Subject: Driverless robot with shelves

We supply equipment to builders of packing and assembly machines. They want to sell a self-driving robot with shelves alongside their lines, to carry cartons between stations. We need 500 a year and can pay 14,000 euros each.

It carries 80 kg of goods on three levels: normally 40 kg low, 25 kg in the middle and 15 kg on top, though all 80 kg may land on the lowest. Each level must take a standard 600 x 400 mm carton, up to 450 mm tall on the lower two. The machine builders must be able to move the levels with hand tools.

It works indoors among people, in dry halls at 5 to 40 °C (IP20). It drives at 1.5 m/s, lasts a 10-hour shift with 20 km of driving, manages 5% ramps and crosses 20 mm door sills, where it may slow to 0.5 m/s. It has to turn on the spot in a clear width of 1.2 m. Without goods it may be 1,800 mm high and weigh 100 kg.

It must notice a person on any side, stop from full speed within 1 m on level floor, and satisfy ISO 3691-4. A stop button must be in reach from every side. With a flat battery, one person must be able to push it aside without tools.

Our charging docks exist already. They have two sprung 24 V contacts, 76 mm apart and 95 mm above the floor, which reach 40 mm out of the dock. The robot drives up to them nose first.

The maker is a sheet-metal and machining shop that buys in its plastic parts. Its press brake takes steel up to 6 mm thick, and there are 30,000 euros for all tooling together.

---

**What the loads come to**

I allow 67 kg for the base and 22 kg for the shelves, so the loaded robot weighs 169 kg. Stopping from 1.5 m/s at 1.5 m/s² takes 0.75 m and 169 x 1.5 = 254 N. A 5% ramp pulls with 83 N. The hard case is a door sill: a 125 mm wheel needs a push of 1.08 times its load to climb 20 mm from rest.

**Turning in 1.2 m**

Two driven wheels steer by their difference in speed, so the robot turns about their axle. With the axle at the rear and casters only in front, four wheels would do. A body 890 x 580 mm would then sweep a circle of about 1.6 m. I put the axle 38 mm behind the middle, where the circle is 1.08 m, and accept casters at all four corners.

**Six wheels on an uneven floor**

On a stiff frame, the drive wheels would hang free over every dip. Sprung drive wheels are the usual cure, but they press equally hard whatever the load. At full load I want 900 N on them, and the empty robot weighs only 870 N, so such springs would lift it.

Instead, each drive wheel shares a rocking bogie with the caster behind it. The pivots carry 266/386 of the frame's 152 kg, and the drive wheels take 226/308 of that. With their own weight this makes about 900 N, and it falls with the load. There are no springs to buy.

The front casters carry 460 N, so a sill asks for about 500 N of push, or 15.5 N m at each drive wheel. The pivot sits only 48 mm above the floor, so this push takes just 500 x 48/308 = 78 N off the drive wheels. The friction needed is about 0.6.

A drive wheel on a sill turns its bogie 6° against the frame, or 6.5° in reverse, and a rear caster backing onto one about 4° the other way. Rubber buffers meet their stops at 6° and 4.6°, and yield for the last half degree. The bogie is welded from S355 plate around a turned boss. Plates thicker than the brake takes stay flat.

**A drive that clears the sill**

An 80 mm motor in line with the axle would hang 22 mm above the floor. With brake and encoder it is 167 mm long, and there are only 121 mm between wheel and battery bay. So the motor lies lengthwise, 31 mm above the axle, on a 15:1 worm gearbox with a hollow output. Gearbox and arm leave 32 mm beside the wheel; the belly leaves 50 mm.

- Speed: 229 rpm at the wheel is 3,440 rpm at a 3,500 rpm motor.
- Torque: 0.68 N m x 15 x 0.8 gives 8 N m rated, with 20 N m peak. Stopping takes 7.9 N m, a ramp 2.6 N m plus rolling drag, a sill 15.5 N m.
- Holding: the spring-applied brake gives 0.64 x 15 = 9.6 N m at each wheel.

The wheel's middle stands 62.5 mm off the gearbox face, so its shaft runs in two 6004 bearings in a separate turned housing. At 450 N the outer one carries 450 x 48.5/21 = 1.0 kN, against a static rating of about 5 kN.

**Carrying the shelves past the covers**

The frame is an 8 mm aluminium plate with 3 mm folded walls and a keel for the battery, welded together. The same plate in steel would add 15 kg and bring the robot to 104 kg. Tabs set the sheets in place for welding.

The rack and its goods press down with 1 kN. A plastic deck would creep under that, so four 25 mm steel columns pass through the top shell and carry the rack straight to the plate.

The rack is sawn from stock 38 mm slotted profile. A welded tube frame would fix the levels; here each shelf hangs on four brackets with one slot screw each. The lowest shelf has two channels beneath it. If they take all 80 kg, spread out, they see 43 MPa, or 86 MPa with all of it in the middle; their 6063-T6 yields at 170 MPa.

**Seeing people all round**

Two 270° safety scanners on opposite corners cover each other's blind quarter, where a scanner at every corner would double the dearest item. They hang head down and look out at 200 mm through a slot between shell and skirt. The walls stand inside their beams. Two depth cameras look forward for what the scan plane misses, and four ultrasonic sensors watch lower down.

**Covers within the tooling money**

A steel injection mould for a shell 890 mm long would take more than the whole tooling budget. All covers are vacuum formed in ABS, with 3° draft and rounded edges, and the shell's openings are routed. The screw holes leave room for growth with heat.

**Power and cables**

The electronics average 74 W and driving 22 W, which makes 960 Wh in 10 hours. A 24 V, 40 Ah pack would hold exactly that, with no reserve. So I take 50 Ah: 1,200 Wh leave a fifth in reserve, for about 2 kg more. The pack lies in the keel, low and central. Bay walls and cable holes hem it in, so it takes its extra 33 mm upward, in the free space under the deck. The charging pads sit at the dock's height and are live only through a relay.

The main power loom follows the right wall, the signal loom the left. Each drive's encoder and brake leads bow over the plate to follow the bogie, and end in one plug.

**Assembly and service**

The frame is welded and coated first. The drives are built on the bench and hung in their forks, then casters, electronics, skirt and looms follow. Battery, shell and rack come last. For a wheel change, the guard under the drive comes off alone and one end screw frees the wheel.

**Check against the brief**

- Goods: all 80 kg on the lowest shelf is met by calculation. The upper two shelves have no channels, and their 25 and 15 kg are to be tested.
- Cartons: met. There are 684 mm between posts, 451 mm between the shelf's lips and at least 488 mm of height under the brackets; a 450 mm carton ends 23 mm below the stop buttons' contact box.
- Movable levels: met, but the stop buttons must be shifted before the middle shelf can go lower.
- 1.5 m/s: met by calculation at 24 V, with only 2% of motor speed in hand. With the battery nearly empty it is to be tested: below 23.6 V the motor falls short at its rated load. If the lighter load of a level floor doesn't make up for that, it needs a faster winding.
- 10 hours: met by calculation with a new pack. 1,200 Wh over 96 W is 12.5 hours. Worn to 80%, the pack lasts just 10, so the real draw must be measured and the pack's replacement set by it.
- 5% ramps: met for climbing and holding. A full stop downhill needs a friction of about 0.6, to be tested. Dust can take that away, so ramps are mapped, and downhill the controller holds the speed to 1 m/s and the braking to 0.67 m/s²: stopping in the same 0.75 m then takes 196 N instead of 336 N. The grip that is left on dust is to be tested too.
- 20 mm sills: to be tested, for friction and for knocks on the bogie. At full speed they could bend it, so sills are mapped as zones of 0.5 m/s. The drive wheels have nothing to push them up: from rest they would need a friction of 1.08, so the run-up they need has still to be worked out.
- Turning: met, 1.08 m.
- Height: met, 1,617 mm. Mass: estimated at 89 kg, to be weighed.
- People on any side: the two scan fields close the ring round the robot at 200 mm; detection is to be tested.
- Stop within 1 m: to be tested. Braking takes 0.75 m, which leaves 0.17 s for the response.
- ISO 3691-4: missed as long as the front casters can drop on a foot, as told below. The rest of it is to be tested.
- IP20 and 5 to 40 °C: to be tested. For IP20 the wells over the motors and rear casters, and the wall notches above those casters, first need flexible covers, as they let a 12.5 mm ball in.
- Stop buttons: met, on opposite corners about 1 m up.
- Flat battery: a latching lever frees each brake by hand through the front wheel arch. The pushing force is to be tested.
- Docks: met in place and reach. The pads lie 23 mm behind the front face, so contacts 40 mm long are squeezed by up to 17 mm. Whether the docks' charging voltage and polarity suit the lithium pack must be asked of the buyer.
- Press brake: met, 6 mm at most.
- Price and tooling: not costed. Quotes for 500 a year must be held against the 14,000 and 30,000 euros before release. Formed covers, stock profile, springless bogies and two scanners serve them.

Two weak spots remain. Pushed back at the top with some 50 N, the empty frame rocks on its pivots until the buffers meet their stops. The front casters then rise 31 mm and could drop on a foot, so each bogie must get a damper that slows only their fall; slowing the rise too would take load off the drive wheels when the front casters climb a sill. Its force, stroke and mounts have still to be worked out, because a drive wheel that climbs a sill squeezes it the same way as the fall does. Tests must show that the fall spares a foot and that the drive wheels still follow a sill. And the shell lifts off only once the rack is unbolted, so a battery change is a workshop job.

Not yet in the model below:

- Bogie dampers: they hold up release.
- Covers over the motor wells, caster wells and wall notches: IP20 waits for them.

design.py (build123d, millimetres) builds the pieces and their assembly, and ends with product, the parts list, where each made piece names the folder of its shop programs. Its other words: bodies: what moves as one, the first standing still; joins: how the copies of a body hold; joints: a tree, each at 0 in the pose drawn; stops: copies that meet at the end of a range; couples: gears, screws, belts and cables; rolls: how it runs on the floor; order: each copy with the way it comes from, and how far; show: about six seconds of the product at work; along: threaded on before the wire is fixed; carries: the load of its use; yearly: how many are made in a year; spec: the ratings, loads, sizes and flows of such a product; drives: what moves each axis; tools: tool points with their payload; harnesses: wires and cables with their ends, holds and runs, cut to length; tolerances: datums, sizes and fits that matter, by piece. Part 1 of 4:

FILE: design.py
"""Shelf-carrying autonomous mobile robot. x forward, y left, z up; the origin is on the floor under its middle."""
import math

from build123d import *


# Covers
LENGTH, WIDTH, DECK_Z, CORNER_R = 890, 580, 352, 70
RIM_Z, SHOULDER, SHOULDER_R, SHELL_T, DRAFT = 213, 40, 12, 4, 3
SHELL_SHEET = 6  # the deck may keep nearly all of it in forming
COVER_T, COVER_DEPTH, COVER_EDGE_R, COVER_CORNER_R, SEAM = 3, 14, 6, 9, 3
BAND_Z0, BAND_Z1, APRON_Z = 150, 182, 67
APRON_FOOT, APRON_HEAD, ARCH_R = 172, 186, 62
CORNER_SIZE, CORNER_H = 84, 29
CORNER_HOLE_D, BLOCK_HOLE_D = 5, 6  # wide, so that the covers can grow with heat
CORNER_SCREWS = [(-3, 32), (32, -3)]  # from the centre of the corner's radius
BLOCK_W, BLOCK_L, BLOCK_H, BLOCK_HOLE = 30, 50, 10, 43  # bonded behind the covers
SIDE_BLOCKS, END_BLOCKS = (-245, -85, 85, 245), (-120, 0, 120)
LIGHT_W, LIGHT_H, LIGHT_T, LIGHT_FIN, LIGHT_INSET = 24, 14, 2, 14, 15
SIDE_LIGHT_L, END_LIGHT_L = 650, 330
EYE_Y, EYE_Z, EYE_W, WINDOW_R = 42, 269, 40, 8  # cameras and their windows, for a view 42 degrees up and down
EYE_BACK, EYE_SILL, EYE_R, EYE_SILL_R = 430, 221, 10, 5  # each window runs up into the shoulder, so that it is routed from above
HATCH_X, HATCH_Y, HATCH_L, HATCH_W = 215, 95, 48, 110  # opening over the deck connectors
COLLAR_HOLE_D, COLLAR_FLANGE, COLLAR_SEAT_D = 31, (38, 4.5), 42  # rubber collars centre the shell; the rack squeezes them 0.5 on seats that are faced to SHELL_T
STAY_X, STAY_Y, STAY_Z, STAY_L, STAY_THREAD = 262, 100, 228, 65, 16  # buffers behind the shell's rim take a knock before a sensor does
CATCH_D = 12  # sockets for the ball studs of the corner that pulls off

# Frame
SHEET_T = 3  # all bent aluminium of the base; inside radius = thickness
PLATE_Z, PLATE_T = 155, 8
PLATE_TOP, FRAME_TOP = PLATE_Z + PLATE_T, DECK_Z - SHELL_T
BELLY_Z, DRIVE_LOW = 50, 32
BAY_L, BAY_W = 810, 170
END_PANEL, END_PANEL_Z, END_PANEL_HOLES = (160, 90), 104, (138, 74)  # screwed to both ends of the bay
BAY_WINDOW, BAY_WINDOW_Z = (130, 76, 20), 106  # behind each end panel
TAB_W, TAB_L, TAB_HOLE_D, TAB_X, WALL_TAB_X, TAB_Y = 9, 6, 10, 240, 186, -60  # tabs set walls and bay on the plate for welding
PAN_L, PAN_Y0, PAN_Y1, PAN_FLANGE = 396, 86, 275, 28
PAN_WINDOWS = [(52, 135, 260, 130), (-71, 207, 222, 102)]  # x, y, length, width: gearmotor; wheel and pivot
PAN_SLOT, PAN_HAND_HOLE = (26, 62), (218, 100, 80, 76)  # width and foot, for the caster arm; y, z, width and height, for the brake lever
PAN_SCREWS = [(x, y) for x in (-216, 216) for y in (110, 180, 250)]
SCAN_X, SCAN_Y, SCAN_Z = 378, 223, 200
SCANNER_W, SCANNER_BACK, SCANNER_H, SCANNER_HEAD = 102, 55, 152, 36
SCANNER_GAP, SCANNER_SCREW_X, SCANNER_SCREW_Z = 5, -32, (40, 100)  # heights above the scan plane
SCANNER_FIX_Z, SCANNER_PLUG_Z, SCANNER_WINDOW = (32, 108), (81, 59), (26, 50)
SCANNER_FIX_Y, BRACKET_GAP, LEVEL_SLOT = 11, 4, 9  # two angles close on each scanner, whatever its width
HOOD_POCKET_D, HOOD_POCKET = 92, 3  # in the plate: each hood hangs 4 clear
WALL_X, WALL_Y = SCAN_X - 15, SCAN_Y - 15  # the beams pass outside the walls
WALL_DIAGONAL = SCAN_X + SCAN_Y - (SCANNER_BACK + SCANNER_GAP + SHEET_T) * math.sqrt(2)  # x + y of the scanner's seat
WALL_FLANGE, WALL_FLANGE_W, WALL_LEDGE = 63, 286, 22
COLUMN_X, COLUMN_Y, COLUMN_D, SPIGOT_D, SPIGOT_L = 323, 125, 25, 16, 6
SPIGOT_FIT, COLUMN_EDGE, COLUMN_HOLE_D = SPIGOT_D - 0.1, 0.8, COLUMN_D + 2
COLUMN_TOP, COLUMN_THREAD = FRAME_TOP + SHELL_SHEET + 2, 20  # the rack clears the shell, whatever its formed thickness
PANEL_W, BRIDGE_X, BRIDGE_W, BRACE_H = 70, -200, 50, 30  # the two cross braces
BRACE_SCREW_Z, BRACE_SCREW_PITCH = FRAME_TOP - 20, 18
STOP_SOCKET_Y, NETWORK_Y = (57, 90), 128  # deck sockets
BIG_GROMMET, SMALL_GROMMET = 44, 22  # their holes
PLATE_WAYS = [(208, 45), (208, -45), (-208, 45), (-208, -45)]
MOTOR_WELL, SEAT_WELL, SWIVEL_WELL = (132, 124, 52), (-254, 92, 40), (-301, 78)  # x, length, width or diameter: where each bogie and its leads rise through the plate
NOTCH_X, NOTCH_TURN, NOTCH_Z = (220, 342), 42, 190  # in the walls, over the casters' stems with the buffers squeezed; on the right it runs round the bend
LOW_WAY_Z, LIGHT_WAY_X, LIGHT_WAY_Y, CHARGE_WAY_Y = 182, 338, 188, 156
ROUTER_WAYS = [(-72, 245), (160, 245)]  # x, z in the left wall
CLEAR = {3: 3.4, 4: 4.5, 5: 5.5, 6: 6.6, 8: 9}  # ISO 273 medium
CLINCH = {4: (5.4, 7.9), 5: (6.4, 8.7)}  # shank, body

# Running gear
WHEEL_D, WHEEL_W, TREAD_T = 125, 32, 8
AXLE_X, AXLE_Z, TRACK = -38, WHEEL_D / 2, 445
FRONT_CASTER_X, REAR_CASTER_X, CASTER_Y, TRAIL = 304, -308, 203, 38
CASTERS = {"front left": (FRONT_CASTER_X, CASTER_Y, 0), "front right": (FRONT_CASTER_X, -CASTER_Y, 15),
           "rear left": (REAR_CASTER_X, CASTER_Y, 0), "rear right": (REAR_CASTER_X, -CASTER_Y, 45)}  # x, y, swivel
CASTER_PLATE, CASTER_HOLES, STUD_D, STUD_L = (65, 95, 3), (45, 75), 8, 25  # front casters
STEM_Z, STEM_D, STEM_L, STEM_FLATS, STEM_COLLAR = 150, 12, 15, 27, 5  # rear casters
# Each drive wheel shares a bogie with the caster behind it. The drive wheels carry 55 to 60% of the weight, empty or loaded:
# enough to push the front casters up a sill of 20 at a friction of 0.6. The pivot is low, so that pushing takes little load off them.
PIVOT_X, PIVOT_Z = -120, 48
DROOP, BUMP = 4.6, 6  # degrees: a caster, or the drive wheel, on a sill of 20
ARM_Y, ARM_T, ARM_HEEL, ARM_BACK, ARM_NOSE = 186, 8, 40, 54, (27, 18)
ARM_END_R = PIVOT_Z - DRIVE_LOW
BOSS_Y, BOSS_D, BOSS_L, BUSH_D, PIVOT_D = 182, 22, 59, 14, 12
BOSS_COLLAR_D = 26  # between the two arms, where the boss carries the bogie's whole moment
FORK_T, FORK_W, FORK_L, FORK_EYE, FORK_HOLES, DOWEL_D = 4, 70, 66, 14, (48, 28), 4  # pivot bracket
FORK_Y, FORK_SHIFT = BOSS_Y + BOSS_L / 2, FORK_EYE - FORK_L / 2
NECK_Y, NECK_T, NECK_HEAD, NECK_RISE, SWEEP_R = 216, 10, (38, 80), 75, 70  # caster arm; its head lies so far ahead of the swivel
BOSS_COLLAR = (ARM_Y + ARM_T - BOSS_Y, NECK_Y - NECK_T / 2 - BOSS_Y)
TONGUE_W, TONGUE_L, TONGUE_TAB, SWIVEL_SEAT_R = 32, 72, 51, 22  # caster seat
TONGUE_T = 15  # the seat is bent flatwise when its caster strikes a sill
TONGUE_FLARE = (8, 16)  # where the seat narrows, ahead of the swivel: the right one rises beside the fuse block
BUFFER_X, BUFFER_Y, BUFFER_SEAT_Z, SEAT_W, SEAT_L, SEAT_T = 55, TRACK / 2, 100, 42, 50, 6  # on the arm's nose
SEAT_REACH = BUFFER_Y - ARM_Y - ARM_T
BUFFER_POST_D, BUFFER_POST_L, BUFFER_D, STAY_BUFFER_D, BUFFER_H, BUFFER_STUD = 24, 20, 25, 20, 10, 12
DROOP_STOP_T, DROOP_STOP_R = 6, 10  # and its inside radius: the frame lands on these stops when a sill throws its nose up
DROOP_STOP_Z, DROOP_STOP_W, DROOP_STOP_X, DROOP_STOP_HOLES = 75, 44, (-12, 38, 84), (54, 24)  # from the buffer: toe, web, end of the foot; holes and their pitch
GEAR_Y, GEAR_W, GEAR_SIZE, WORM_RISE, GEAR_RATIO = 132, 56, 60, 31, 15
GEAR_PILOT, GEAR_CIRCLE, GEAR_BORE, GEAR_INPUT = 55, 65, 14, 47
MOTOR_D, MOTOR_L, MOTOR_FLANGE, MOTOR_HOLES, MOTOR_SHAFT = 80, 125, (86, 56, 8), (72, 30), 10
BRAKE_D, BRAKE_L, BRAKE_HOLES, BRAKE_GRIP = 72, 20, 58, 13
LEVER_ROOT, LEVER_L, LEVER_CRANK, LEVER_D, LEVER_KNOB, LEVER_THROW = 42, 78, 20, 6, 16, 15  # the brake's hand release
ENCODER_D, ENCODER_L, ENCODER_HOLES = 44, 22, 54
HOUSING_Y = GEAR_Y + GEAR_W / 2  # housing, bearings and shaft are measured outward from this face
HOUSING_D, HOUSING_L, HOUSING_FLANGE, NOSE_D, LIP_D, PILOT_DEPTH = 76, 43.5, ARM_Y - HOUSING_Y, 50, 36, 3
BEARING_BORE, BEARING_D, BEARING_W, BEARINGS_AT = 20, 42, 12, (8, 29)  # 6004-2RS
JOURNAL_D = BEARING_BORE + 0.01  # k6
SPACER_L = BEARINGS_AT[1] - BEARINGS_AT[0] - BEARING_W
BORE_GROOVE, SHAFT_GROOVE = (44.5, 1.85), (19, 1.3)  # DIN 472 and DIN 471: diameter, width
HUB_AT = TRACK / 2 - WHEEL_W / 2 - HOUSING_Y
SHAFT_START, SHAFT_STEP, SHAFT_END, COLLAR_D, SHAFT_THREAD = -48, 4, HUB_AT + 30, 26, 18
COLLAR_AT, CENTRE_HOLE = BEARINGS_AT[1] + BEARING_W, 4
GEAR_KEY, WHEEL_KEY = (5, 28, 3, -27), (6, 20, 3.5, HUB_AT + 16)  # DIN 6885 A: width, length, depth in the shaft, middle
SLIP = 0.03  # comes off shafts and spigots that slide in
HUB_D = WHEEL_D - 2 * TREAD_T

# Electrics
BATTERY, STRAP_W, STRAP_FOOT = (340, 155, 165), 30, 24
BATTERY_HOLE, STRAP_INSIDE = (BATTERY[0] + 10, BATTERY[1] + 8), BATTERY[1] + 7  # room for the pack's tolerance and swelling
TRIM_L, SIDE_MAT_X, SIDE_MAT_Z = 120, 85, 120  # rubber trims at its ends and foam at its sides keep it off the metal
MAT, MAT_T, MAT_SQUEEZE = (40, 145), 6, 2  # foam under each strap, which takes up the tolerances of bay and battery
BATTERY_Z = BELLY_Z + SHEET_T + MAT_T - MAT_SQUEEZE
BATTERY_TOP, BATTERY_PLUG = BATTERY_Z + BATTERY[2], (-135, 45)
STRAP_X, STRAP_SCREW = (-70, 140), STRAP_INSIDE / 2 + 16.5
GEAR_RAIL_X, GEAR_RAIL_Y, GEAR_RAIL_L, GEAR_RAIL_PITCH = -92, -151, 396, 150
SAFETY_X, SAFETY_RAIL_L, SAFETY_RAIL_PITCH, SAFETY_W, SAFETY_H = -288, 122, 54, 90, 100
DIN_W, DIN_H, UNIT_L, UNIT_SHOULDER, UNIT_H = 35, 7.5, 90, 62, 78  # EN 60715 rail, and what clips on it
SWITCHGEAR = {"Fuse block-1": 27, "Converter-1": 36, "Transient protector-1": 18, "Minus block-1": 36, "Charge relay-1": 36, "Plus block-1": 36,
              "Latching relay-1": 36, "Plus block-2": 36, "Contactor-1": 45, "Contactor-2": 45, "Precharge resistor-1": 18}  # widths, from the rear
ROW_L, END_CLAMP = sum(SWITCHGEAR.values()), (9, 45, 35)
UNIT_X = {name: GEAR_RAIL_X - ROW_L / 2 + sum(list(SWITCHGEAR.values())[:k]) + w / 2 for k, (name, w) in enumerate(SWITCHGEAR.items())}
COMPUTER_AT, COMPUTER, COMPUTER_HOLES = (36, 143), (115, 111, 50), (129, 90)
DRIVER_AT, DRIVER, DRIVER_HOLES = (288, 0), (100, 140, 26), (70, 154)  # motor controller
BOARD_AT, BOARD, BOARD_HOLES, SPACER_H = (-204, 137), (128, 100, 1.6), (118, 90), 10
ROUTER_X, ROUTER, SPEAKER_X, SPEAKER, OUTBOARD_Z, EAR = 46, (113, 84, 30), -170, (60, 60, 34), 260, 7  # outside the left wall
CAMERA, CAMERA_HOLES, CAMERA_YAW, CAMERA_PLUG = (25, 90, 25), 45, 30, 38
CAMERA_KNEE_Y, CAMERA_LEAF, CAMERA_FOOT, CAMERA_BRACKET_H, CAMERA_FIX = 85, 78, 30, 60, (20, 36)
SONAR_Y, SONAR_Z, BARREL_D, BARREL_HOLE_D = 44, 130, 16, 16.5  # in the end panels
SWITCH_AT, SWITCH_D, SWITCH_HOLES, BREAKER_AT, BREAKER = (22, 94), 40, 58, (-40, 94), (20, 32, 42)  # on the tail panel, seen from outside
BUTTON_PITCH = 30  # power and brake release buttons, between the rear sensors
PAD_Y, PAD_Z, PAD, PAD_HOLES, INSULATOR, INSULATOR_HOLES, TERMINAL_L = 38, 95, (56, 32, 4), 30, (144, 44, 10), 28, 25
TERMINAL_HOLE_D = 10  # each terminal bears on its pad, metal on metal
LIMITER_D = 6.5  # holes for the steel sleeves that keep the screws tight on plastic
CHARGE_SOCKET_AT, CHARGE_SOCKET, CHARGE_HOLES = (-394, 232), (36, 48, 16), 19  # behind the rear left corner cover
MOUNT_W, MOUNT_H = 19, 5  # cable tie mounts

# Rack
PROFILE, PROFILE_R, SLOT_W, SLOT_LIP, CORE_D, VOID_D = 38, 3, 8.2, 3, 6.8, 4.5
SLOT_ROOM, SLOT_KNEE, SLOT_DEPTH = 20, 7, 12.3
RACK_L, RACK_W, POST_L, CAP_T = 760, 456, 1220, 3
POST_X, POST_Y = (RACK_L - PROFILE) / 2, (RACK_W - PROFILE) / 2
RAIL_Z, POST_Z, CROSS_L, CORE_THREAD = COLUMN_TOP + PROFILE / 2, COLUMN_TOP + PROFILE, RACK_W - 2 * PROFILE, 22
GUSSET_T, GUSSET_HOLES = 6, [(0, 0), (PROFILE, 0), (2 * PROFILE, 0), (0, PROFILE), (0, 2 * PROFILE)]
SHELF_Z, SHELF_T, SHELF_LIP, SHELF_HOLE_D = (503, 1064, 1590), 2.5, 18, 7
ANGLE_LEG, ANGLE_T, ANGLE_L, ANGLE_HOLE = 35, 5, 28, 22  # shelf brackets
RIB_Y, RIB_W, RIB_H, RIB_T, RIB_L, DRIVER_HOLE_D = 100, 25, 25, 3, 746, 16  # channels under the bottom shelf, and its holes over the deck bolts
STOP_Z, STOP_OFFSET, RESET_PITCH, STOP_PLATE, STOP_HOLE = (1000, 1036), 52, 48, (142, 62), 22.5  # front and rear; IEC 60947-5-1 holes
STRIP_Z0, STRIP_Z1 = 490, 850  # slot covers over the stop cables

# Load: length, depth, height; then shelf, x and y of the near left corner, and height above the shelf, of each copy
CARTONS = {"Large carton": ((394, 258, 284), [(0, -340, -222, 0)]),
           "Medium carton": ((340, 250, 160), [(0, -338, -222, 284)]),
           "Flat carton": ((268, 330, 132), [(0, 62, -222, 132 * k) for k in range(4)]),
           "Tall carton": ((505, 330, 370), [(1, -268, -208, 0)]),
           "White flat carton": ((368, 370, 98), [(1, -180, -190, 370)]),
           "White carton": ((96, 190, 90), [(2, -334 + 97 * i, -215, 90 * k) for k in range(3) for i in range(3)]),
           "Small carton": ((92, 160, 54), [(2, -38 + 93 * i, -215, 54 * k) for k, i in ((0, 0), (0, 1), (1, 0), (1, 1), (2, 0))]),
           "Parts carton": ((152, 256, 124), [(2, 166, -215, 124 * k) for k in range(2)]),
           "Rear carton": ((180, 180, 224), [(2, -20, -40, 0)]),
           "Corner carton": ((260, 190, 174), [(2, -340, 0, 0)])}
LOCK_SLOT, LOCK_SLOTS = (26, 6), {"Flat carton": [(100, 40), (100, 96)]}  # where the lid's tabs tuck into the front

UP = (Align.CENTER, Align.CENTER, Align.MIN)
DOWN = (Align.CENTER, Align.CENTER, Align.MAX)
CUT = Mode.SUBTRACT
SIDES = {"left": 1, "right": -1}
QUARTERS = [(1, 1), (1, -1), (-1, 1), (-1, -1)]
X, Y, Z = Vector(1, 0, 0), Vector(0, 1, 0), Vector(0, 0, 1)


def at(origin, z=Z, x=None):
    """A place, by its origin and the ways of its z and x."""
    z = Vector(z).normalized()
    return Location(Plane(origin, x if x is not None else X if abs(z.Z) > 0.9 else Z.cross(z), z))


def grid(pitch, centre=(0, 0)):
    """The four corners of a hole pattern."""
    return [(centre[0] + i * pitch[0] / 2, centre[1] + j * pitch[1] / 2) for i, j in QUARTERS]


def circles(points, d):
    with BuildSketch() as sketch:
        with Locations(*points):
            Circle(d / 2)
    return sketch.sketch


def bent_section(line, t, radius=None):
    """Section of a sheet that lies to the left of the line; the inside radius is one thickness unless given."""
    line, radius = [Vector(p) for p in line], radius or t
    ways = [(b - a).normalized() for a, b in zip(line, line[1:])]
    pairs = list(zip([ways[0], *ways], [*ways, ways[-1]]))
    other = [p + Z.cross(a + b) * (t / (1 + a.dot(b))) for p, (a, b) in zip(line, pairs)]
    with BuildSketch() as section:
        Polygon(*line, *reversed(other), align=None)
        for p, q, (a, b) in list(zip(line, other, pairs))[1:-1]:
            outside, inside = (p, q) if a.cross(b).Z > 0 else (q, p)
            fillet(section.vertices().sort_by_distance(inside)[0], radius)
            fillet(section.vertices().sort_by_distance(outside)[0], radius + t)
    return section.sketch


def tray(length, width, height, t, notch):
    """A floor on z = 0 with four flanges bent up, and a square notch at each corner."""
    with BuildPart() as part:
        for plane, across, along in ((Plane.XZ, length, width), (Plane.YZ, width, length)):
            section = bent_section([(-across / 2, height), (-across / 2, 0), (across / 2, 0), (across / 2, height)], t)
            extrude(plane * section, along / 2 - notch, both=True)
    return part.part


def half_section(*points):
    """Radius and height, for a revolve about z."""
    with BuildSketch(Plane.XZ) as section:
        Polygon(*points, align=None)
    return section.sketch


def rims(part, *places):
    """Round edges, each by its diameter and its z."""
    return [e for e in part.edges().filter_by(GeomType.CIRCLE) if any(abs(2 * e.radius - d) + abs(e.arc_center.Z - z) < 1e-3 for d, z in places)]


COLUMNS = grid((2 * COLUMN_X, 2 * COLUMN_Y))
CORNERS = [Pos(i * (LENGTH / 2 - CORNER_R), j * (WIDTH / 2 - CORNER_R), PLATE_Z - COVER_T) * Rot(0, 0, turn) for (i, j), turn in zip(QUARTERS, (0, -90, 90, 180))]
CASTER_STUDS = [p for s in SIDES.values() for p in grid(CASTER_HOLES, (FRONT_CASTER_X, s * CASTER_Y))]
SIDE_FACES = [Rot(0, 0, turn) * Pos(0, -WIDTH / 2, 0) for turn in (0, 180)]  # right, left: x along the cover, y inward
END_FACES = [Rot(0, 0, turn) * Pos(0, -LENGTH / 2, 0) for turn in (90, 270)]  # front, rear
BLOCKS = [face * Pos(x, COVER_T, PLATE_TOP) for faces, row in ((SIDE_FACES, SIDE_BLOCKS), (END_FACES, END_BLOCKS)) for face in faces for x in row]
CORNER_POINTS = [tuple((corner * Pos(*p)).position)[:2] for corner in CORNERS for p in CORNER_SCREWS]
CATCHES = CORNER_POINTS[4:6]  # the rear left corner, over the charge socket, pulls off by hand
FORK_DOWELS = [FORK_SHIFT + i * FORK_HOLES[0] / 2 for i in (-1, 1)]
DOWELS = [(PIVOT_X + x, s * FORK_Y) for s in SIDES.values() for x in FORK_DOWELS]
BAY_TABS = grid((2 * TAB_X, BAY_W - SHEET_T))
WALL_TABS = [(-WALL_TAB_X, WALL_Y - SHEET_T / 2), (WALL_TAB_X, WALL_Y - SHEET_T / 2), (WALL_X - SHEET_T / 2, TAB_Y)]
DROOP_STOP_SCREWS = [(DROOP_STOP_HOLES[0], i * DROOP_STOP_HOLES[1] / 2) for i in (-1, 1)]
HOODS = [(s * SCAN_X, s * SCAN_Y) for s in SIDES.values()]
PLATE_THREADS = {  # size and places, by what they hold
    "corners": (4, [p for p in CORNER_POINTS if p not in CATCHES]),
    "covers": (4, [tuple((block * Pos(0, BLOCK_HOLE)).position)[:2] for block in BLOCKS]),
    "pans": (5, [(x, s * y) for s in SIDES.values() for x, y in PAN_SCREWS]),
    "pivots": (5, [p for s in SIDES.values() for p in grid(FORK_HOLES, (PIVOT_X + FORK_SHIFT, s * FORK_Y))]),
    "droop stops": (5, [(BUFFER_X + x, s * BUFFER_Y + y) for s in SIDES.values() for x, y in DROOP_STOP_SCREWS]),
    "strap": (5, [(x, s * STRAP_SCREW) for x in STRAP_X for s in SIDES.values()]),
    "rails": (4, [(GEAR_RAIL_X + i * GEAR_RAIL_PITCH, GEAR_RAIL_Y) for i in (-1, 0, 1)] + [(SAFETY_X, i * SAFETY_RAIL_PITCH) for i in (-1, 0, 1)]),
    "units": (4, grid(COMPUTER_HOLES, COMPUTER_AT) + grid(DRIVER_HOLES, DRIVER_AT)),
    "board": (3, grid(BOARD_HOLES, BOARD_AT)),
    "socket": (3, [(CHARGE_SOCKET_AT[0] + i * CHARGE_HOLES / 2, CHARGE_SOCKET_AT[1]) for i in (-1, 1)])}


# ---------------------------------------------------------------- covers

def shell_body(inset=0, below=0):
    """The top shell as a solid with its rim on z = 0; with an inset, the room inside it."""
    lean, height, knee = math.tan(math.radians(DRAFT)), DECK_Z - RIM_Z, inset * math.tan(math.radians(22.5))
    side = height - SHOULDER
    with BuildPart() as body:
        for z, step in ((-below, inset - below * lean), (side - knee, inset + (side - knee) * lean), (height - inset, side * lean + SHOULDER + knee)):
            with BuildSketch(Plane.XY.offset(z)):
                RectangleRounded(LENGTH - 2 * step, WIDTH - 2 * step, CORNER_R - step)
        loft(ruled=True)
        fillet([e for e in body.edges() if e.bounding_box().size.Z < 0.01 and e.center().Z > 1], SHOULDER_R - inset)
    return body.part


def camera_window():
    """What the cutter takes out of the front wall, from the sill up."""
    with BuildPart() as window:
        with BuildSketch():
            RectangleRounded(EYE_W, EYE_W, EYE_R, align=(Align.MIN, Align.CENTER))
        extrude(amount=DECK_Z - EYE_SILL)
        fillet(window.faces().sort_by(Axis.Z)[0].edges(), EYE_SILL_R)
    return window.part


def make_top_shell():
    with BuildPart() as part:
        add(shell_body())
        add(shell_body(SHELL_T, below=8), mode=CUT)
        with BuildSketch(Plane.XY.offset(DECK_Z - RIM_Z)):
            with Locations(*COLUMNS):
                Circle(COLLAR_HOLE_D / 2)
            with Locations((HATCH_X, HATCH_Y)):
                RectangleRounded(HATCH_L, HATCH_W, WINDOW_R)
        extrude(amount=-2 * SHELL_T, mode=CUT)
        with Locations(*[(EYE_BACK, s * EYE_Y, EYE_SILL - RIM_Z) for s in SIDES.values()]):
            add(camera_window(), mode=CUT)
    return part.part


def side_outline():
    """A band under the scan slot, with an apron between the two caster arches."""
    half = LENGTH / 2 - CORNER_SIZE - SEAM
    right = [(APRON_FOOT, APRON_Z - BAND_Z0), (APRON_HEAD, 0), (half, 0), (half, BAND_Z1 - BAND_Z0)]
    with BuildSketch() as outline:
        Polygon(*right, *[(-x, y) for x, y in reversed(right)], align=None)
        fillet([v for v in outline.vertices() if abs(v.X) != APRON_HEAD], COVER_CORNER_R)
        fillet([v for v in outline.vertices() if abs(v.X) == APRON_HEAD], ARCH_R)
    return outline.sketch


def end_outline():
    with BuildSketch() as outline:
        RectangleRounded(WIDTH - 2 * (CORNER_SIZE + SEAM), BAND_Z1 - BAND_Z0, COVER_CORNER_R, align=(Align.CENTER, Align.MIN))
    return outline.sketch


def cover_body(outline, inset=0):
    """A skirt cover as a solid with its rim on z = 0; with an inset, the room inside it."""
    with BuildPart() as body:
        with BuildSketch():
            add(outline)
            if inset:
                offset(amount=-inset)
        extrude(amount=COVER_DEPTH - inset, taper=DRAFT)
        fillet(body.faces().sort_by(Axis.Z)[-1].edges(), COVER_EDGE_R - inset)
    return body.part


def skirt_cover(outline):
    with BuildPart() as part:
        add(cover_body(outline))
        add(cover_body(outline, COVER_T), mode=CUT)
    return part.part


def make_side_cover():
    return skirt_cover(side_outline())


def make_end_cover():
    return skirt_cover(end_outline())


def corner_dish(inset=0, above=0):
    """A square dish, of which each quarter is a corner cover; the origin is the centre of one corner's radius."""
    lean, reach = math.tan(math.radians(DRAFT)), CORNER_SIZE - CORNER_R + SEAM
    radius = CORNER_R - 1 - inset - (CORNER_H - inset) * lean
    with BuildPart() as body:
        with BuildSketch(Plane.XY.offset(inset)):
            with Locations((-reach, -reach)):
                RectangleRounded(2 * (reach + radius), 2 * (reach + radius), radius)
        extrude(amount=CORNER_H + above - inset, taper=-DRAFT)
        fillet(body.faces().sort_by(Axis.Z)[0].edges(), COVER_CORNER_R - inset)
    return body.part


def make_corner_cover():
    with BuildPart() as part:
        add(corner_dish())
        add(corner_dish(COVER_T, above=1), mode=CUT)
        with Locations((CORNER_R - CORNER_SIZE / 2, CORNER_R - CORNER_SIZE / 2)):
            Box(CORNER_SIZE, CORNER_SIZE, 4 * CORNER_H, mode=Mode.INTERSECT)
        extrude(circles(CORNER_SCREWS, CORNER_HOLE_D), COVER_T, mode=CUT)
    return part.part


def make_cover_block():
    with BuildPart() as part:
        Box(BLOCK_W, BLOCK_L, BLOCK_H, align=(Align.CENTER, Align.MIN, Align.MIN))
        with Locations((0, BLOCK_HOLE)):
            Hole(BLOCK_HOLE_D / 2)
    return part.part


def diffuser_section():
    """A tube for the LED strip, and a fin for the screws."""
    with BuildSketch() as section:
        Rectangle(LIGHT_W, LIGHT_H, align=Align.MIN)
        fillet(section.vertices().group_by(Axis.Y)[-1], 2 * LIGHT_T)
        with Locations((LIGHT_W / 2, LIGHT_H / 2)):
            RectangleRounded(LIGHT_W - 2 * LIGHT_T, LIGHT_H - 2 * LIGHT_T, LIGHT_T, mode=CUT)
        Rectangle(LIGHT_W + LIGHT_FIN, LIGHT_T, align=Align.MIN)
    return section.sketch


LIGHT_HOLE_Y, LIGHT_HOLE_D = COVER_T + BLOCK_HOLE - LIGHT_INSET, 5.5


def diffuser(length, screws):
    with BuildPart() as part:
        extrude(Plane.YZ * diffuser_section(), length / 2, both=True)
        with Locations(*[(x, LIGHT_HOLE_Y) for x in screws]):
            Hole(LIGHT_HOLE_D / 2)
    return part.part


def make_side_diffuser():
    return diffuser(SIDE_LIGHT_L, SIDE_BLOCKS)


def make_end_diffuser():
    return diffuser(END_LIGHT_L, END_BLOCKS)


# ---------------------------------------------------------------- frame

SINK = 2.24  # ISO 10642: head over thread


def make_main_plate():
    with BuildPart() as part:
        with BuildSketch():
            RectangleRounded(LENGTH - 2 * LIGHT_INSET, WIDTH - 2 * LIGHT_INSET, CORNER_R - LIGHT_INSET)
            RectangleRounded(*BATTERY_HOLE, 4, mode=CUT)
            with Locations(*PLATE_WAYS):
                Circle(BIG_GROMMET / 2, mode=CUT)
            with Locations(*BAY_TABS, *WALL_TABS, *[(-x, -y) for x, y in WALL_TABS]):
                Circle(TAB_HOLE_D / 2, mode=CUT)
            for (x, length, width), y in ((MOTOR_WELL, GEAR_Y), (SEAT_WELL, NECK_Y)):
                with Locations((x, y), (x, -y)):
                    RectangleRounded(length, width, WINDOW_R, mode=CUT)
            with Locations((SWIVEL_WELL[0], CASTER_Y), (SWIVEL_WELL[0], -CASTER_Y)):
                Circle(SWIVEL_WELL[1] / 2, mode=CUT)
        extrude(amount=PLATE_T)
        extrude(circles(COLUMNS, SPIGOT_D), PLATE_T, mode=CUT)
        for d, points in PLATE_THREADS.values():
            extrude(circles(points, d), PLATE_T, mode=CUT)
        for d, points in ((STUD_D, CASTER_STUDS), (DOWEL_D, DOWELS), (CATCH_D, CATCHES)):
            extrude(circles(points, d), PLATE_T, mode=CUT)
        with Locations(*[(x, y, PLATE_T) for x, y in HOODS]):
            Hole(HOOD_POCKET_D / 2, HOOD_POCKET)
    return part.part


END_PANEL_SCREWS = grid(END_PANEL_HOLES, (0, END_PANEL_Z))


def make_battery_bay():
    """The keel: the battery lies in its middle, and a panel closes the window in each end."""
    height = PLATE_Z - BELLY_Z
    ends = [Plane.YZ.offset(x).shift_origin((x, 0, -BELLY_Z)) for x in (BAY_L / 2 - SHEET_T, -BAY_L / 2)]
    with BuildPart() as part:
        add(tray(BAY_L, BAY_W, height, SHEET_T, 2.5 * SHEET_T))
        with Locations(*[(x, y, height) for x, y in BAY_TABS]):
            Box(TAB_W, SHEET_T, TAB_L, align=UP)
        with BuildSketch(*ends):
            with Locations((0, BAY_WINDOW_Z)):
                RectangleRounded(*BAY_WINDOW)
            with Locations(*END_PANEL_SCREWS):
                Circle(CLINCH[4][0] / 2)
        extrude(amount=SHEET_T, mode=CUT)
    return part.part


def end_panel_outline():
    """Seen from outside; y is the height above the floor."""
    with BuildSketch() as outline:
        with Locations((0, END_PANEL_Z)):
            RectangleRounded(*END_PANEL, 4)
        with Locations(*END_PANEL_SCREWS):
            Circle(CLEAR[4] / 2, mode=CUT)
        with Locations((-SONAR_Y, SONAR_Z), (SONAR_Y, SONAR_Z)):
            Circle(BARREL_HOLE_D / 2, mode=CUT)
    return outline.sketch


def make_nose_panel():
    with BuildPart() as part:
        with BuildSketch():
            add(end_panel_outline())
            with Locations((0, PAD_Z)):
                with GridLocations(2 * PAD_Y, 0, 2, 1):
                    SlotCenterToCenter(PAD_HOLES, 20, mode=CUT)
                with GridLocations(0, INSULATOR_HOLES, 1, 2):
                    Circle(CLINCH[4][0] / 2, mode=CUT)
        extrude(amount=-SHEET_T)
    return part.part


def make_tail_panel():
    with BuildPart() as part:
        with BuildSketch():
            add(end_panel_outline())
            with Locations((-BUTTON_PITCH / 2, SONAR_Z), (BUTTON_PITCH / 2, SONAR_Z), BREAKER_AT):
                Circle(BARREL_HOLE_D / 2, mode=CUT)
            with Locations(SWITCH_AT):
                Circle(SWITCH_D / 2 + 0.5, mode=CUT)
                with GridLocations(SWITCH_HOLES, 0, 2, 1):
                    Circle(CLINCH[4][0] / 2, mode=CUT)
        extrude(amount=-SHEET_T)
    return part.part


SCANNER_FIXINGS = [(s * SCANNER_FIX_Y, z) for s in SIDES.values() for z in SCANNER_FIX_Z]


def frame_wall(side_holes, end_holes, vents, notch):
    """A side wall, the scanner's seat across the corner, and an end wall whose flange backs two columns up in a crash.
    Holes are (diameter, [(x or y, height above the floor), ...]); the notch is given in plan."""
    height = FRAME_TOP - PLATE_TOP
    side = Plane((0, WALL_Y, -PLATE_TOP), X, -Y)
    end = Plane((WALL_X - SHEET_T, 0, -PLATE_TOP), Y, X)
    seat = Plane(Pos(SCAN_X, SCAN_Y, SCAN_Z - PLATE_TOP) * Rot(0, 0, 45) * at((-SCANNER_BACK - SCANNER_GAP - 2 * SHEET_T, 0, 0), X))
    plan = [(WALL_X, -WALL_Y), (WALL_X, WALL_DIAGONAL - WALL_X), (WALL_DIAGONAL - WALL_Y, WALL_Y), (SHEET_T - WALL_X, WALL_Y)]
    with BuildPart() as part:
        extrude(bent_section(plan, SHEET_T), height - 3 * SHEET_T)
        extrude(Plane.XZ * bent_section([(WALL_X, height / 2), (WALL_X, height), (WALL_X - WALL_FLANGE, height)], SHEET_T), WALL_FLANGE_W / 2, both=True)
        with Locations(*WALL_TABS[:2], Pos(*WALL_TABS[2]) * Rot(0, 0, 90)):
            Box(TAB_W, SHEET_T, TAB_L, align=DOWN)
        with BuildSketch(Plane.XY.offset(height - SHEET_T)):
            with Locations((WALL_X - WALL_FLANGE, 0)):
                RectangleRounded(2 * (WALL_FLANGE - WALL_LEDGE), 4 * COLUMN_Y - WALL_FLANGE_W, 15)
            with Locations(*COLUMNS[:2]):
                Circle(COLUMN_HOLE_D / 2)
        with BuildSketch(seat):
            with Locations((0, sum(SCANNER_PLUG_Z) / 2)):
                RectangleRounded(*SCANNER_WINDOW, WINDOW_R)
            with Locations(*SCANNER_FIXINGS):
                SlotOverall(LEVEL_SLOT, CLEAR[5])  # to level the scanner
        with BuildSketch(side):
            with Locations(vents):
                with GridLocations(12, 0, 8, 1):
                    SlotOverall(36, 5, rotation=90)
        extrude(amount=SHEET_T, mode=CUT)
        with BuildSketch():
            Polygon(*notch, align=None)
        extrude(amount=NOTCH_Z - PLATE_TOP, dir=Z, mode=CUT)
        for plane, holes, stay in ((side, side_holes, STAY_X), (end, end_holes, STAY_Y)):
            for d, points in [*holes, (CLEAR[6], [(-stay, STAY_Z), (stay, STAY_Z)])]:
                extrude(plane * circles(points, d), SHEET_T, mode=CUT)
    return part.part


BRACE_SCREW_X = [x + i * BRACE_SCREW_PITCH / 2 for x in (HATCH_X, BRIDGE_X) for i in (-1, 1)]
OUTBOARD_SCREW_X = [x + i * (size[0] / 2 + EAR) for x, size in ((ROUTER_X, ROUTER), (SPEAKER_X, SPEAKER)) for i in (-1, 1)]
OUTBOARD_SCREW_Z = OUTBOARD_Z + 20
CAMERA_FEET = grid((2 * (CAMERA_KNEE_Y + CAMERA_FIX[0]), CAMERA_FIX[1]), (0, EYE_Z))
CAMERA_WAYS = [(-7 * s, EYE_Z + s * CAMERA_PLUG) for s in SIDES.values()]


def make_front_wall():
    notch = [(-x, WALL_Y + i * 2 * SHEET_T) for i in (-1, 1) for x in NOTCH_X[::i]]
    return frame_wall([(CLEAR[5], [(x, BRACE_SCREW_Z) for x in BRACE_SCREW_X]), (BIG_GROMMET, ROUTER_WAYS), (CLINCH[4][0], [(x, OUTBOARD_SCREW_Z) for x in OUTBOARD_SCREW_X])],
                      [(CLINCH[4][0], CAMERA_FEET), (SMALL_GROMMET, CAMERA_WAYS)], (COMPUTER_AT[0], 194), notch)


def make_rear_wall():
    """Stands turned by 180 degrees."""
    end, across = Vector(WALL_DIAGONAL - WALL_Y, WALL_Y) + (X - Y).normalized() * NOTCH_TURN, (X + Y) * NOTCH_TURN
    notch = [(NOTCH_X[0], WALL_Y + SHEET_T), (NOTCH_X[0], WALL_Y - NOTCH_TURN), end - across, end + across]
    return frame_wall([(CLEAR[5], [(-x, BRACE_SCREW_Z) for x in BRACE_SCREW_X]), (SMALL_GROMMET, [(-LIGHT_WAY_X, LOW_WAY_Z)])],
                      [(SMALL_GROMMET, [(-CHARGE_WAY_Y, LOW_WAY_Z), (-LIGHT_WAY_Y, LOW_WAY_Z)])], (-UNIT_X["Converter-1"], 258), notch)


def cross_brace(width, holes=()):
    """An upturned channel between the side walls, under the deck; z points down."""
    with BuildPart() as part:
        add(tray(width, 2 * (WALL_Y - SHEET_T), BRACE_H, SHEET_T, 2.5 * SHEET_T))
        nuts = [(i * BRACE_SCREW_PITCH / 2, FRAME_TOP - BRACE_SCREW_Z) for i in (-1, 1)]
        extrude(Plane.XZ * circles(nuts, CLINCH[4][0]), WALL_Y, both=True, mode=CUT)
        for d, y in holes:
            with Locations((0, -y)):
                Hole(d / 2)
    return part.part


def make_connector_panel():
    return cross_brace(PANEL_W, [*[(BARREL_HOLE_D, y) for y in STOP_SOCKET_Y], (STOP_HOLE, NETWORK_Y)])


def make_cable_bridge():
    return cross_brace(BRIDGE_W)


def make_load_column():
    height = COLUMN_TOP - PLATE_TOP
    with BuildPart() as part:
        Cylinder(COLUMN_D / 2, height, align=UP)
        Cylinder(SPIGOT_FIT / 2, SPIGOT_L, align=DOWN)
        chamfer(rims(part, (COLUMN_D, height), (SPIGOT_FIT, -SPIGOT_L)), COLUMN_EDGE)
        with Locations(at((0, 0, height)), at((0, 0, -SPIGOT_L), -Z)):
            add(tapped_hole(8, COLUMN_THREAD), mode=CUT)
    return part.part


TAP_DRILL, TAP_ROOM = {3: 2.5, 4: 3.3, 5: 4.2, 6: 5, 8: 6.8, 12: 10.2}, 4


def tapped_hole(d, depth):
    """What drill and tap take out of a blind hole."""
    with BuildPart() as hole:
        Cylinder(d / 2, depth, align=DOWN)
        Cylinder(TAP_DRILL[d] / 2, depth + TAP_ROOM, align=DOWN)
    return hole.part


def make_wheel_pan(side):
    """A steel guard round the drive. It holds nothing, and comes off alone for a change of wheel."""
    height, half = PLATE_Z - BELLY_Z, PAN_L / 2
    hat = [(half, 0), (half, height - SHEET_T), (half + PAN_FLANGE, height - SHEET_T)]
    with BuildPart() as part:
        extrude(Plane.XZ.offset(-PAN_Y0) * bent_section([(-x, z) for x, z in reversed(hat)] + hat, SHEET_T), PAN_Y1 - PAN_Y0 - 2.5 * SHEET_T, dir=Y)
        extrude(Plane.YZ * bent_section([(PAN_Y0, 0), (PAN_Y1, 0), (PAN_Y1, height - 1)], SHEET_T), half - 2.5 * SHEET_T, both=True)
        with BuildSketch():
            for x, y, length, width in PAN_WINDOWS:
                with Locations((x, y)):
                    RectangleRounded(length, width, WINDOW_R)
            with Locations(*PAN_SCREWS):
                SlotOverall(8, CLEAR[5])
        extrude(amount=height, mode=CUT)
        with BuildSketch(Plane.YZ):
            with Locations((NECK_Y, PAN_SLOT[1] - BELLY_Z)):
                RectangleRounded(PAN_SLOT[0], height, WINDOW_R, align=(Align.CENTER, Align.MIN))
        extrude(amount=-PAN_L, mode=CUT)
        with BuildSketch(Plane.YZ):
            with Locations((PAN_HAND_HOLE[0], PAN_HAND_HOLE[1] - BELLY_Z)):
                RectangleRounded(*PAN_HAND_HOLE[2:], WINDOW_R)
        extrude(amount=PAN_L, mode=CUT)
        if side < 0:
            mirror(about=Plane.XZ, mode=Mode.REPLACE)
    return part.part


def make_left_wheel_pan():
    return make_wheel_pan(1)


def make_right_wheel_pan():
    return make_wheel_pan(-1)


def make_battery_strap():
    half, height = STRAP_INSIDE / 2, BATTERY_TOP - PLATE_TOP
    hat = [(half, height), (half, 0), (half + STRAP_FOOT, 0)]
    with BuildPart() as part:
        extrude(Plane.XZ * bent_section([(-x, z) for x, z in reversed(hat)] + hat, SHEET_T), STRAP_W / 2, both=True)
        with BuildSketch():
            with GridLocations(2 * STRAP_SCREW, 0, 2, 1):
                SlotOverall(6.5, CLEAR[5])
        extrude(amount=SHEET_T, mode=CUT)
    return part.part


def make_battery_mat():
    with BuildPart() as part:
        with BuildSketch():
            RectangleRounded(*MAT, WINDOW_R)
        extrude(amount=MAT_T)
    return part.part


def make_scanner_bracket():
    """An angle round one rear edge of the scanner; the origin is where the scanner's axis meets the scan plane."""
    back, cheek, tip = -SCANNER_BACK - SCANNER_GAP - SHEET_T, SCANNER_W / 2 + SHEET_T, SCANNER_SCREW_X + 11
    low, high = SCANNER_FIX_Z[0] - 10, SCANNER_FIX_Z[1] + 10
    with BuildPart() as part:
        extrude(Plane.XY.offset(low) * bent_section([(tip, cheek), (back, cheek), (back, BRACKET_GAP / 2)], SHEET_T), high - low)
        with BuildSketch(Plane.YZ.offset(back)):
            with Locations((0, sum(SCANNER_PLUG_Z) / 2)):
                RectangleRounded(*SCANNER_WINDOW, WINDOW_R)
            with Locations(*[(SCANNER_FIX_Y, z) for z in SCANNER_FIX_Z]):
                Circle(CLINCH[5][0] / 2)
        extrude(amount=SHEET_T, mode=CUT)
        extrude(Plane.XZ * circles([(SCANNER_SCREW_X, z) for z in SCANNER_SCREW_Z], 6), cheek, both=True, mode=CUT)
    return part.part


CAMERA_SEAT = Pos(SHEET_T, 0, 0) * Rot(0, 0, CAMERA_YAW) * at((0, -CAMERA_LEAF, 0), X)  # on its bracket


def make_camera_bracket():
    """A foot on the front wall, and a leaf that turns the camera outward."""
    tip = (CAMERA_SEAT * Pos(-CAMERA[0] / 2, 0, 0)).position
    with BuildPart() as part:
        extrude(bent_section([(tip.X, tip.Y), (SHEET_T, 0), (SHEET_T, CAMERA_FOOT)], SHEET_T), CAMERA_BRACKET_H / 2, both=True)
        extrude(Plane.YZ * circles([(CAMERA_FIX[0], i * CAMERA_FIX[1] / 2) for i in (-1, 1)], CLEAR[4]), SHEET_T, mode=CUT)
        extrude(Plane(CAMERA_SEAT) * circles([(0, i * CAMERA_HOLES / 2) for i in (-1, 1)], CLEAR[3]), -SHEET_T, mode=CUT)
    return part.part


PAD_SCREWS = [(i * PAD_Y + j * PAD_HOLES / 2, 0) for i, j in QUARTERS]
PAD_CENTRES = [(s * PAD_Y, 0) for s in SIDES.values()]
INSULATOR_SCREWS = [(0, i * INSULATOR_HOLES / 2) for i in (-1, 1)]


def make_pad_insulator():
    with BuildPart() as part:
        Box(*INSULATOR, align=UP)
        with Locations(*PAD_SCREWS):
            Hole(CLEAR[4] / 2)
        with Locations(*INSULATOR_SCREWS):
            Hole(LIMITER_D / 2)
        with Locations(*PAD_CENTRES):
            Hole(TERMINAL_HOLE_D / 2)
    return part.part


def make_charging_pad():
    with BuildPart() as part:
        with BuildSketch():
            RectangleRounded(*PAD[:2], 4)
        extrude(amount=PAD[2])
        with Locations((0, 0, PAD[2])), GridLocations(PAD_HOLES / 2, 0, 3, 1):
            CounterSinkHole(CLEAR[4] / 2, SINK * 2, counter_sink_angle=90)
    return part.part


def make_interface_board():
    with BuildPart() as part:
        Box(*BOARD, align=UP)
        with Locations(*grid(BOARD_HOLES)):
            Hole(1.6)
    return part.part


# ---------------------------------------------------------------- drive

GEAR_SCREWS = grid((GEAR_CIRCLE / math.sqrt(2),) * 2)
ARM_PIVOT = (PIVOT_X - AXLE_X, PIVOT_Z - AXLE_Z)
ARM_SEAT = (BUFFER_X - AXLE_X, BUFFER_SEAT_Z + SEAT_T / 2 - AXLE_Z)
SEAT_TAB, WELD_PLAY = 20, 0.3  # arms, seats and boss are set in a jig for welding


def make_swing_arm():
    """The bogie's front arm. The origin is on the wheel's axis; the lower edge is a skid that runs ahead of the gearbox."""
    low, back, nose = DRIVE_LOW - AXLE_Z, ARM_PIVOT[0] - ARM_END_R, ARM_SEAT[0] + ARM_NOSE[0]
    with BuildPart() as part:
        with BuildSketch() as plan:
            Polygon((back, low), (ARM_HEEL, low), (nose, ARM_SEAT[1] - ARM_NOSE[1]), (nose, ARM_SEAT[1] + ARM_NOSE[1]), (back, low + ARM_BACK), align=None)
            fillet(plan.vertices(), ARM_END_R)
            with Locations(ARM_SEAT):
                Rectangle(SEAT_TAB + 2 * WELD_PLAY, SEAT_T + 2 * WELD_PLAY, mode=CUT)
        extrude(amount=ARM_T)
        Hole(NOSE_D / 2)
        with Locations(ARM_PIVOT):
            Hole((BOSS_D + WELD_PLAY) / 2)
        with Locations(*GEAR_SCREWS):
            Hole(CLEAR[6] / 2)
    return part.part


def make_caster_arm():
    """The bogie's rear arm, which arches over the caster's sweep. The origin is on the pivot."""
    swivel, top = REAR_CASTER_X - PIVOT_X, STEM_Z - PIVOT_Z
    with BuildPart() as part:
        with BuildSketch() as plan:
            Polygon((-ARM_END_R / 2, -ARM_END_R), (ARM_END_R, -ARM_END_R), (ARM_END_R, ARM_END_R), (swivel + NECK_HEAD[1], top),
                    (swivel + NECK_HEAD[0], top), (swivel + NECK_HEAD[0], NECK_RISE), align=None)
            fillet(plan.vertices().sort_by(Axis.X)[-3:], ARM_END_R)
            with Locations((swivel + TRAIL, AXLE_Z - PIVOT_Z)):
                Circle(SWEEP_R, mode=CUT)
            with Locations((swivel + TONGUE_TAB, top)):
                Rectangle(SEAT_TAB, TONGUE_T - 1, align=(Align.CENTER, Align.MIN))
        extrude(amount=NECK_T)
        Hole((BOSS_D + WELD_PLAY) / 2)
    return part.part


def make_caster_seat():
    """The origin is on the swivel's axis, and +y points outward; the right one lies upside down."""
    r, middle = SWIVEL_SEAT_R, NECK_Y - CASTER_Y
    inner, outer = middle - TONGUE_W / 2, middle + TONGUE_W / 2
    with BuildPart() as part:
        with BuildSketch() as plan:
            Polygon((-r, -r), (TONGUE_FLARE[0], -r), (TONGUE_FLARE[1], inner), (TONGUE_L, inner), (TONGUE_L, outer), (-r, outer), align=None)
            fillet(plan.vertices().sort_by(Axis.X)[2:], NECK_T / 2)
            fillet(plan.vertices().group_by(Axis.X)[0], r)
            with Locations((TONGUE_TAB, middle)):
                Rectangle(SEAT_TAB + 2 * WELD_PLAY, NECK_T + 2 * WELD_PLAY, mode=CUT)
        extrude(amount=TONGUE_T)
        Hole(STEM_D / 2)  # M12
    return part.part


def make_droop_stop():
    """A Z under the main plate; the origin is where the lower buffer meets its toe."""
    (toe, web, foot), rise = DROOP_STOP_X, PLATE_Z - DROOP_STOP_Z - DROOP_STOP_T
    with BuildPart() as part:
        extrude(Plane.XZ * bent_section([(toe, -DROOP_STOP_T), (web, -DROOP_STOP_T), (web, rise), (foot, rise)], DROOP_STOP_T, DROOP_STOP_R), DROOP_STOP_W / 2, both=True)
        with Locations(*DROOP_STOP_SCREWS):
            Hole(CLEAR[5] / 2)
    return part.part


def make_buffer_seat():
    """The origin is on the axis of the buffers; +y points to the arm."""
    with BuildPart() as part:
        with BuildSketch() as plan:
            with Locations((0, SEAT_REACH)):
                Rectangle(SEAT_W, SEAT_L, align=(Align.CENTER, Align.MAX))
                Rectangle(SEAT_TAB, ARM_T - 1, align=(Align.CENTER, Align.MIN))
            fillet(plan.vertices().group_by(Axis.Y)[0], WINDOW_R)
        extrude(amount=SEAT_T)
        Hole(CLEAR[6] / 2)
    return part.part


def sleeve(outside, bore, length, edge):
    with BuildPart() as part:
        Cylinder(outside / 2, length, align=UP)
        Hole(bore / 2)
        if edge:
            chamfer(part.edges().filter_by(GeomType.CIRCLE), edge)
    return part.part


LEAD_IN = 0.5
SPACER_BORE, DOWEL_SLIP = BEARING_BORE + 0.1, DOWEL_D + 0.1

def make_pivot_boss():
    """Each arm seats on one face of the collar, and is welded to it and to the end that passes through."""
    with BuildPart() as part:
        add(stepped((BOSS_D, 0, BOSS_L), (BOSS_COLLAR_D, *BOSS_COLLAR), bore=BUSH_D))
        chamfer(rims(part, *[(d, z) for d in (BOSS_D, BUSH_D) for z in (0, BOSS_L)]), LEAD_IN)
    return part.part


def make_bearing_spacer():
    """Between the inner rings: the second bearing is pressed home against it."""
    return sleeve(COLLAR_D, SPACER_BORE, SPACER_L, LEAD_IN)


FORK_RISE, FORK_LEDGE = PLATE_Z - PIVOT_Z, 6


def cheek_outline(top):
    eye, back = FORK_EYE, FORK_EYE - FORK_L
    with BuildSketch() as outline:
        Polygon((-eye, -eye), (eye, -eye), (eye, top), (back, top), (back, FORK_RISE / 2), align=None)
        fillet(outline.vertices().group_by(Axis.Y)[0], WINDOW_R)
        Circle(PIVOT_D / 2, mode=CUT)
    return outline.sketch


def make_pivot_bracket():
    """The foot and one cheek of a fork that is too deep to bend in one; the origin is the middle of the pivot."""
    half = FORK_W / 2
    with BuildPart() as part:
        extrude(Plane.YZ.offset(FORK_SHIFT) * bent_section([(half, -FORK_EYE), (half, FORK_RISE), (-half - FORK_LEDGE, FORK_RISE)], FORK_T), FORK_L / 2, both=True)
        extrude(Plane.XZ * cheek_outline(FORK_RISE), FORK_W, both=True, mode=Mode.INTERSECT)
        with Locations((FORK_SHIFT, FORK_T / 2 - half, FORK_RISE)):
            Box(SEAT_TAB + 2 * WELD_PLAY, FORK_T + 2 * WELD_PLAY, FORK_T, align=DOWN, mode=CUT)
        with Locations(*grid(FORK_HOLES, (FORK_SHIFT, 0))):
            Hole(CLEAR[5] / 2)
        with Locations(*[(x, 0) for x in FORK_DOWELS]):
            Hole(DOWEL_SLIP / 2)
    return part.part


def make_pivot_cheek():
    with BuildPart() as part:
        with BuildSketch():
            add(cheek_outline(FORK_RISE - FORK_T))
            with Locations((FORK_SHIFT, FORK_RISE - FORK_T)):
                Rectangle(SEAT_TAB, FORK_T - 1, align=(Align.CENTER, Align.MIN))
        extrude(amount=FORK_T)
    return part.part


BUFFER_POST_EDGE = 1


def make_buffer_post():
    with BuildPart() as part:
        Cylinder(BUFFER_POST_D / 2, BUFFER_POST_L, align=UP)
        chamfer(part.edges().filter_by(GeomType.CIRCLE), BUFFER_POST_EDGE)
        Hole(3)  # M6
    return part.part


def make_bearing_housing():
    with BuildPart() as part:
        Cylinder(HOUSING_D / 2, HOUSING_FLANGE, align=UP)
        Cylinder((NOSE_D - SLIP) / 2, HOUSING_L, align=UP)
        Hole(LIP_D / 2)
        Cylinder(BEARING_D / 2, COLLAR_AT, align=UP, mode=CUT)
        Cylinder(GEAR_PILOT / 2, PILOT_DEPTH, align=UP, mode=CUT)
        with Locations((0, 0, BEARINGS_AT[0])):
            Cylinder(BORE_GROOVE[0] / 2, BORE_GROOVE[1], align=DOWN, mode=CUT)
        chamfer(rims(part, (GEAR_PILOT, 0), (BEARING_D, PILOT_DEPTH), (NOSE_D - SLIP, HOUSING_L), (HOUSING_D, 0)), LEAD_IN)
        Box(GEAR_SIZE, GEAR_SIZE, HOUSING_L, align=UP, mode=Mode.INTERSECT)
        with Locations(*GEAR_SCREWS):
            Hole(CLEAR[6] / 2)
    return part.part


def make_wheel_shaft():
    with BuildPart() as part:
        for d, start, end in ((GEAR_BORE - SLIP, SHAFT_START, SHAFT_STEP), (JOURNAL_D, SHAFT_STEP, COLLAR_AT),
                              (COLLAR_D, COLLAR_AT, HUB_AT), (BEARING_BORE - SLIP, HUB_AT, SHAFT_END)):
            with Locations((0, 0, start)):
                Cylinder(d / 2, end - start, align=UP)
        chamfer(rims(part, (GEAR_BORE - SLIP, SHAFT_START), (JOURNAL_D, SHAFT_STEP), (BEARING_BORE - SLIP, SHAFT_END)), LEAD_IN)
        with BuildSketch(Plane.XY.offset(BEARINGS_AT[0])):
            Circle(COLLAR_D / 2)
            Circle(SHAFT_GROOVE[0] / 2, mode=CUT)
        extrude(amount=-SHAFT_GROOVE[1], mode=CUT)
        for d, (width, length, depth, middle) in ((GEAR_BORE, GEAR_KEY), (BEARING_BORE, WHEEL_KEY)):
            with BuildSketch(Plane((d / 2 - depth, 0, middle), Z, X)):
                SlotOverall(length, width)
            extrude(amount=depth, mode=CUT)
        with Locations((0, 0, SHAFT_END)):
            add(tapped_hole(8, SHAFT_THREAD), mode=CUT)
        with Locations((0, 0, SHAFT_START)):
            Cone(CENTRE_HOLE / 2, 0, CENTRE_HOLE / 2 / math.tan(math.radians(30)), align=UP, mode=CUT)
    return part.part


# ---------------------------------------------------------------- rack

def profile_section(cells=1):
    """Slotted profile, one or two squares wide."""
    face, floor = PROFILE / 2, SLOT_ROOM / 2 - (SLOT_DEPTH - SLOT_KNEE)
    half = [(face, SLOT_W / 2), (face - SLOT_LIP, SLOT_W / 2), (face - SLOT_LIP, SLOT_ROOM / 2), (face - SLOT_KNEE, SLOT_ROOM / 2), (face - SLOT_DEPTH, floor)]
    centres = [(k - (cells - 1) / 2) * PROFILE for k in range(cells)]
    slots = [(centres[-1], 0), (centres[0], 180), *[(x, turn) for x in centres for turn in (90, 270)]]
    with BuildSketch() as section:
        RectangleRounded(cells * PROFILE, PROFILE, PROFILE_R)
        with Locations(*[Pos(x, 0) * Rot(0, 0, turn) for x, turn in slots]):
            Polygon(*half, *[(x, -y) for x, y in reversed(half)], align=None, mode=CUT)
        with Locations(*[(x, 0) for x in centres]):
            Circle(CORE_D / 2, mode=CUT)
        with GridLocations(cells * PROFILE - 2 * VOID_D, PROFILE - 2 * VOID_D, 2, 2):
            Circle(VOID_D / 2, mode=CUT)
        if cells == 2:
            quarter = [(SLOT_DEPTH, floor), (SLOT_KNEE - 0.5, SLOT_ROOM / 2 + 0.5), (SLOT_KNEE - 0.5, face - SLOT_LIP)]
            upper = quarter + [(-x, y) for x, y in reversed(quarter)]
            Polygon(*upper, *[(-x, -y) for x, y in upper], align=None, mode=CUT)
    return section.sketch


def make_post():
    with BuildPart() as part:
        extrude(profile_section(), POST_L)
    return part.part


LONG_RAIL_HOLES = [i * (POST_X - k * PROFILE) for i in (-1, 1) for k in (0, 1)]
RAIL_HOLE_D, DECK_HOLE_D = CLEAR[8], 10.5  # the deck bolts float 1.25 each way, for the scatter of frame and rack


def make_long_rail():
    with BuildPart() as part:
        extrude(profile_section(), RACK_L / 2, both=True)
        extrude(Plane.XZ * circles([(0, z) for z in LONG_RAIL_HOLES], RAIL_HOLE_D), PROFILE / 2, both=True, mode=CUT)
    return part.part


CROSS_RAIL_HOLES = [(-PROFILE / 2, i * COLUMN_Y) for i in (-1, 1)]


def make_cross_rail():
    with BuildPart() as part:
        extrude(profile_section(2), CROSS_L / 2, both=True)
        extrude(Plane.XZ * circles(CROSS_RAIL_HOLES, DECK_HOLE_D), PROFILE / 2, both=True, mode=CUT)
        with Locations(*[at((i * PROFILE / 2, 0, j * CROSS_L / 2), Z * j) for i, j in QUARTERS]):
            Cylinder(4, CORE_THREAD, align=DOWN, mode=CUT)  # M8
    return part.part


def make_gusset():
    """The origin is the corner hole."""
    near, far = PROFILE / 2, 2.5 * PROFILE
    with BuildPart() as part:
        with BuildSketch() as plan:
            Polygon((-near, -near), (far, -near), (far, near), (near, far), (-near, far), align=None)
            fillet(plan.vertices(), 2)
        extrude(amount=GUSSET_T)
        with Locations(*GUSSET_HOLES):
            Hole(CLEAR[8] / 2)
    return part.part


SHELF_SCREWS = grid((2 * POST_X, CROSS_L - 2 * ANGLE_HOLE))


def make_shelf():
    with BuildPart() as part:
        add(tray(RACK_L, RACK_W, SHELF_LIP, SHELF_T, PROFILE + 1))
        with Locations(*SHELF_SCREWS):
            Hole(SHELF_HOLE_D / 2)
    return part.part


RIB_SCREWS = grid((2 * POST_X, 2 * RIB_Y))


def make_bottom_shelf():
    """On its two ribs it takes all the goods alone."""
    with BuildPart() as part:
        add(make_shelf())
        with Locations(*RIB_SCREWS):
            Hole(SHELF_HOLE_D / 2)
        with Locations(*COLUMNS):
            Hole(DRIVER_HOLE_D / 2)
    return part.part
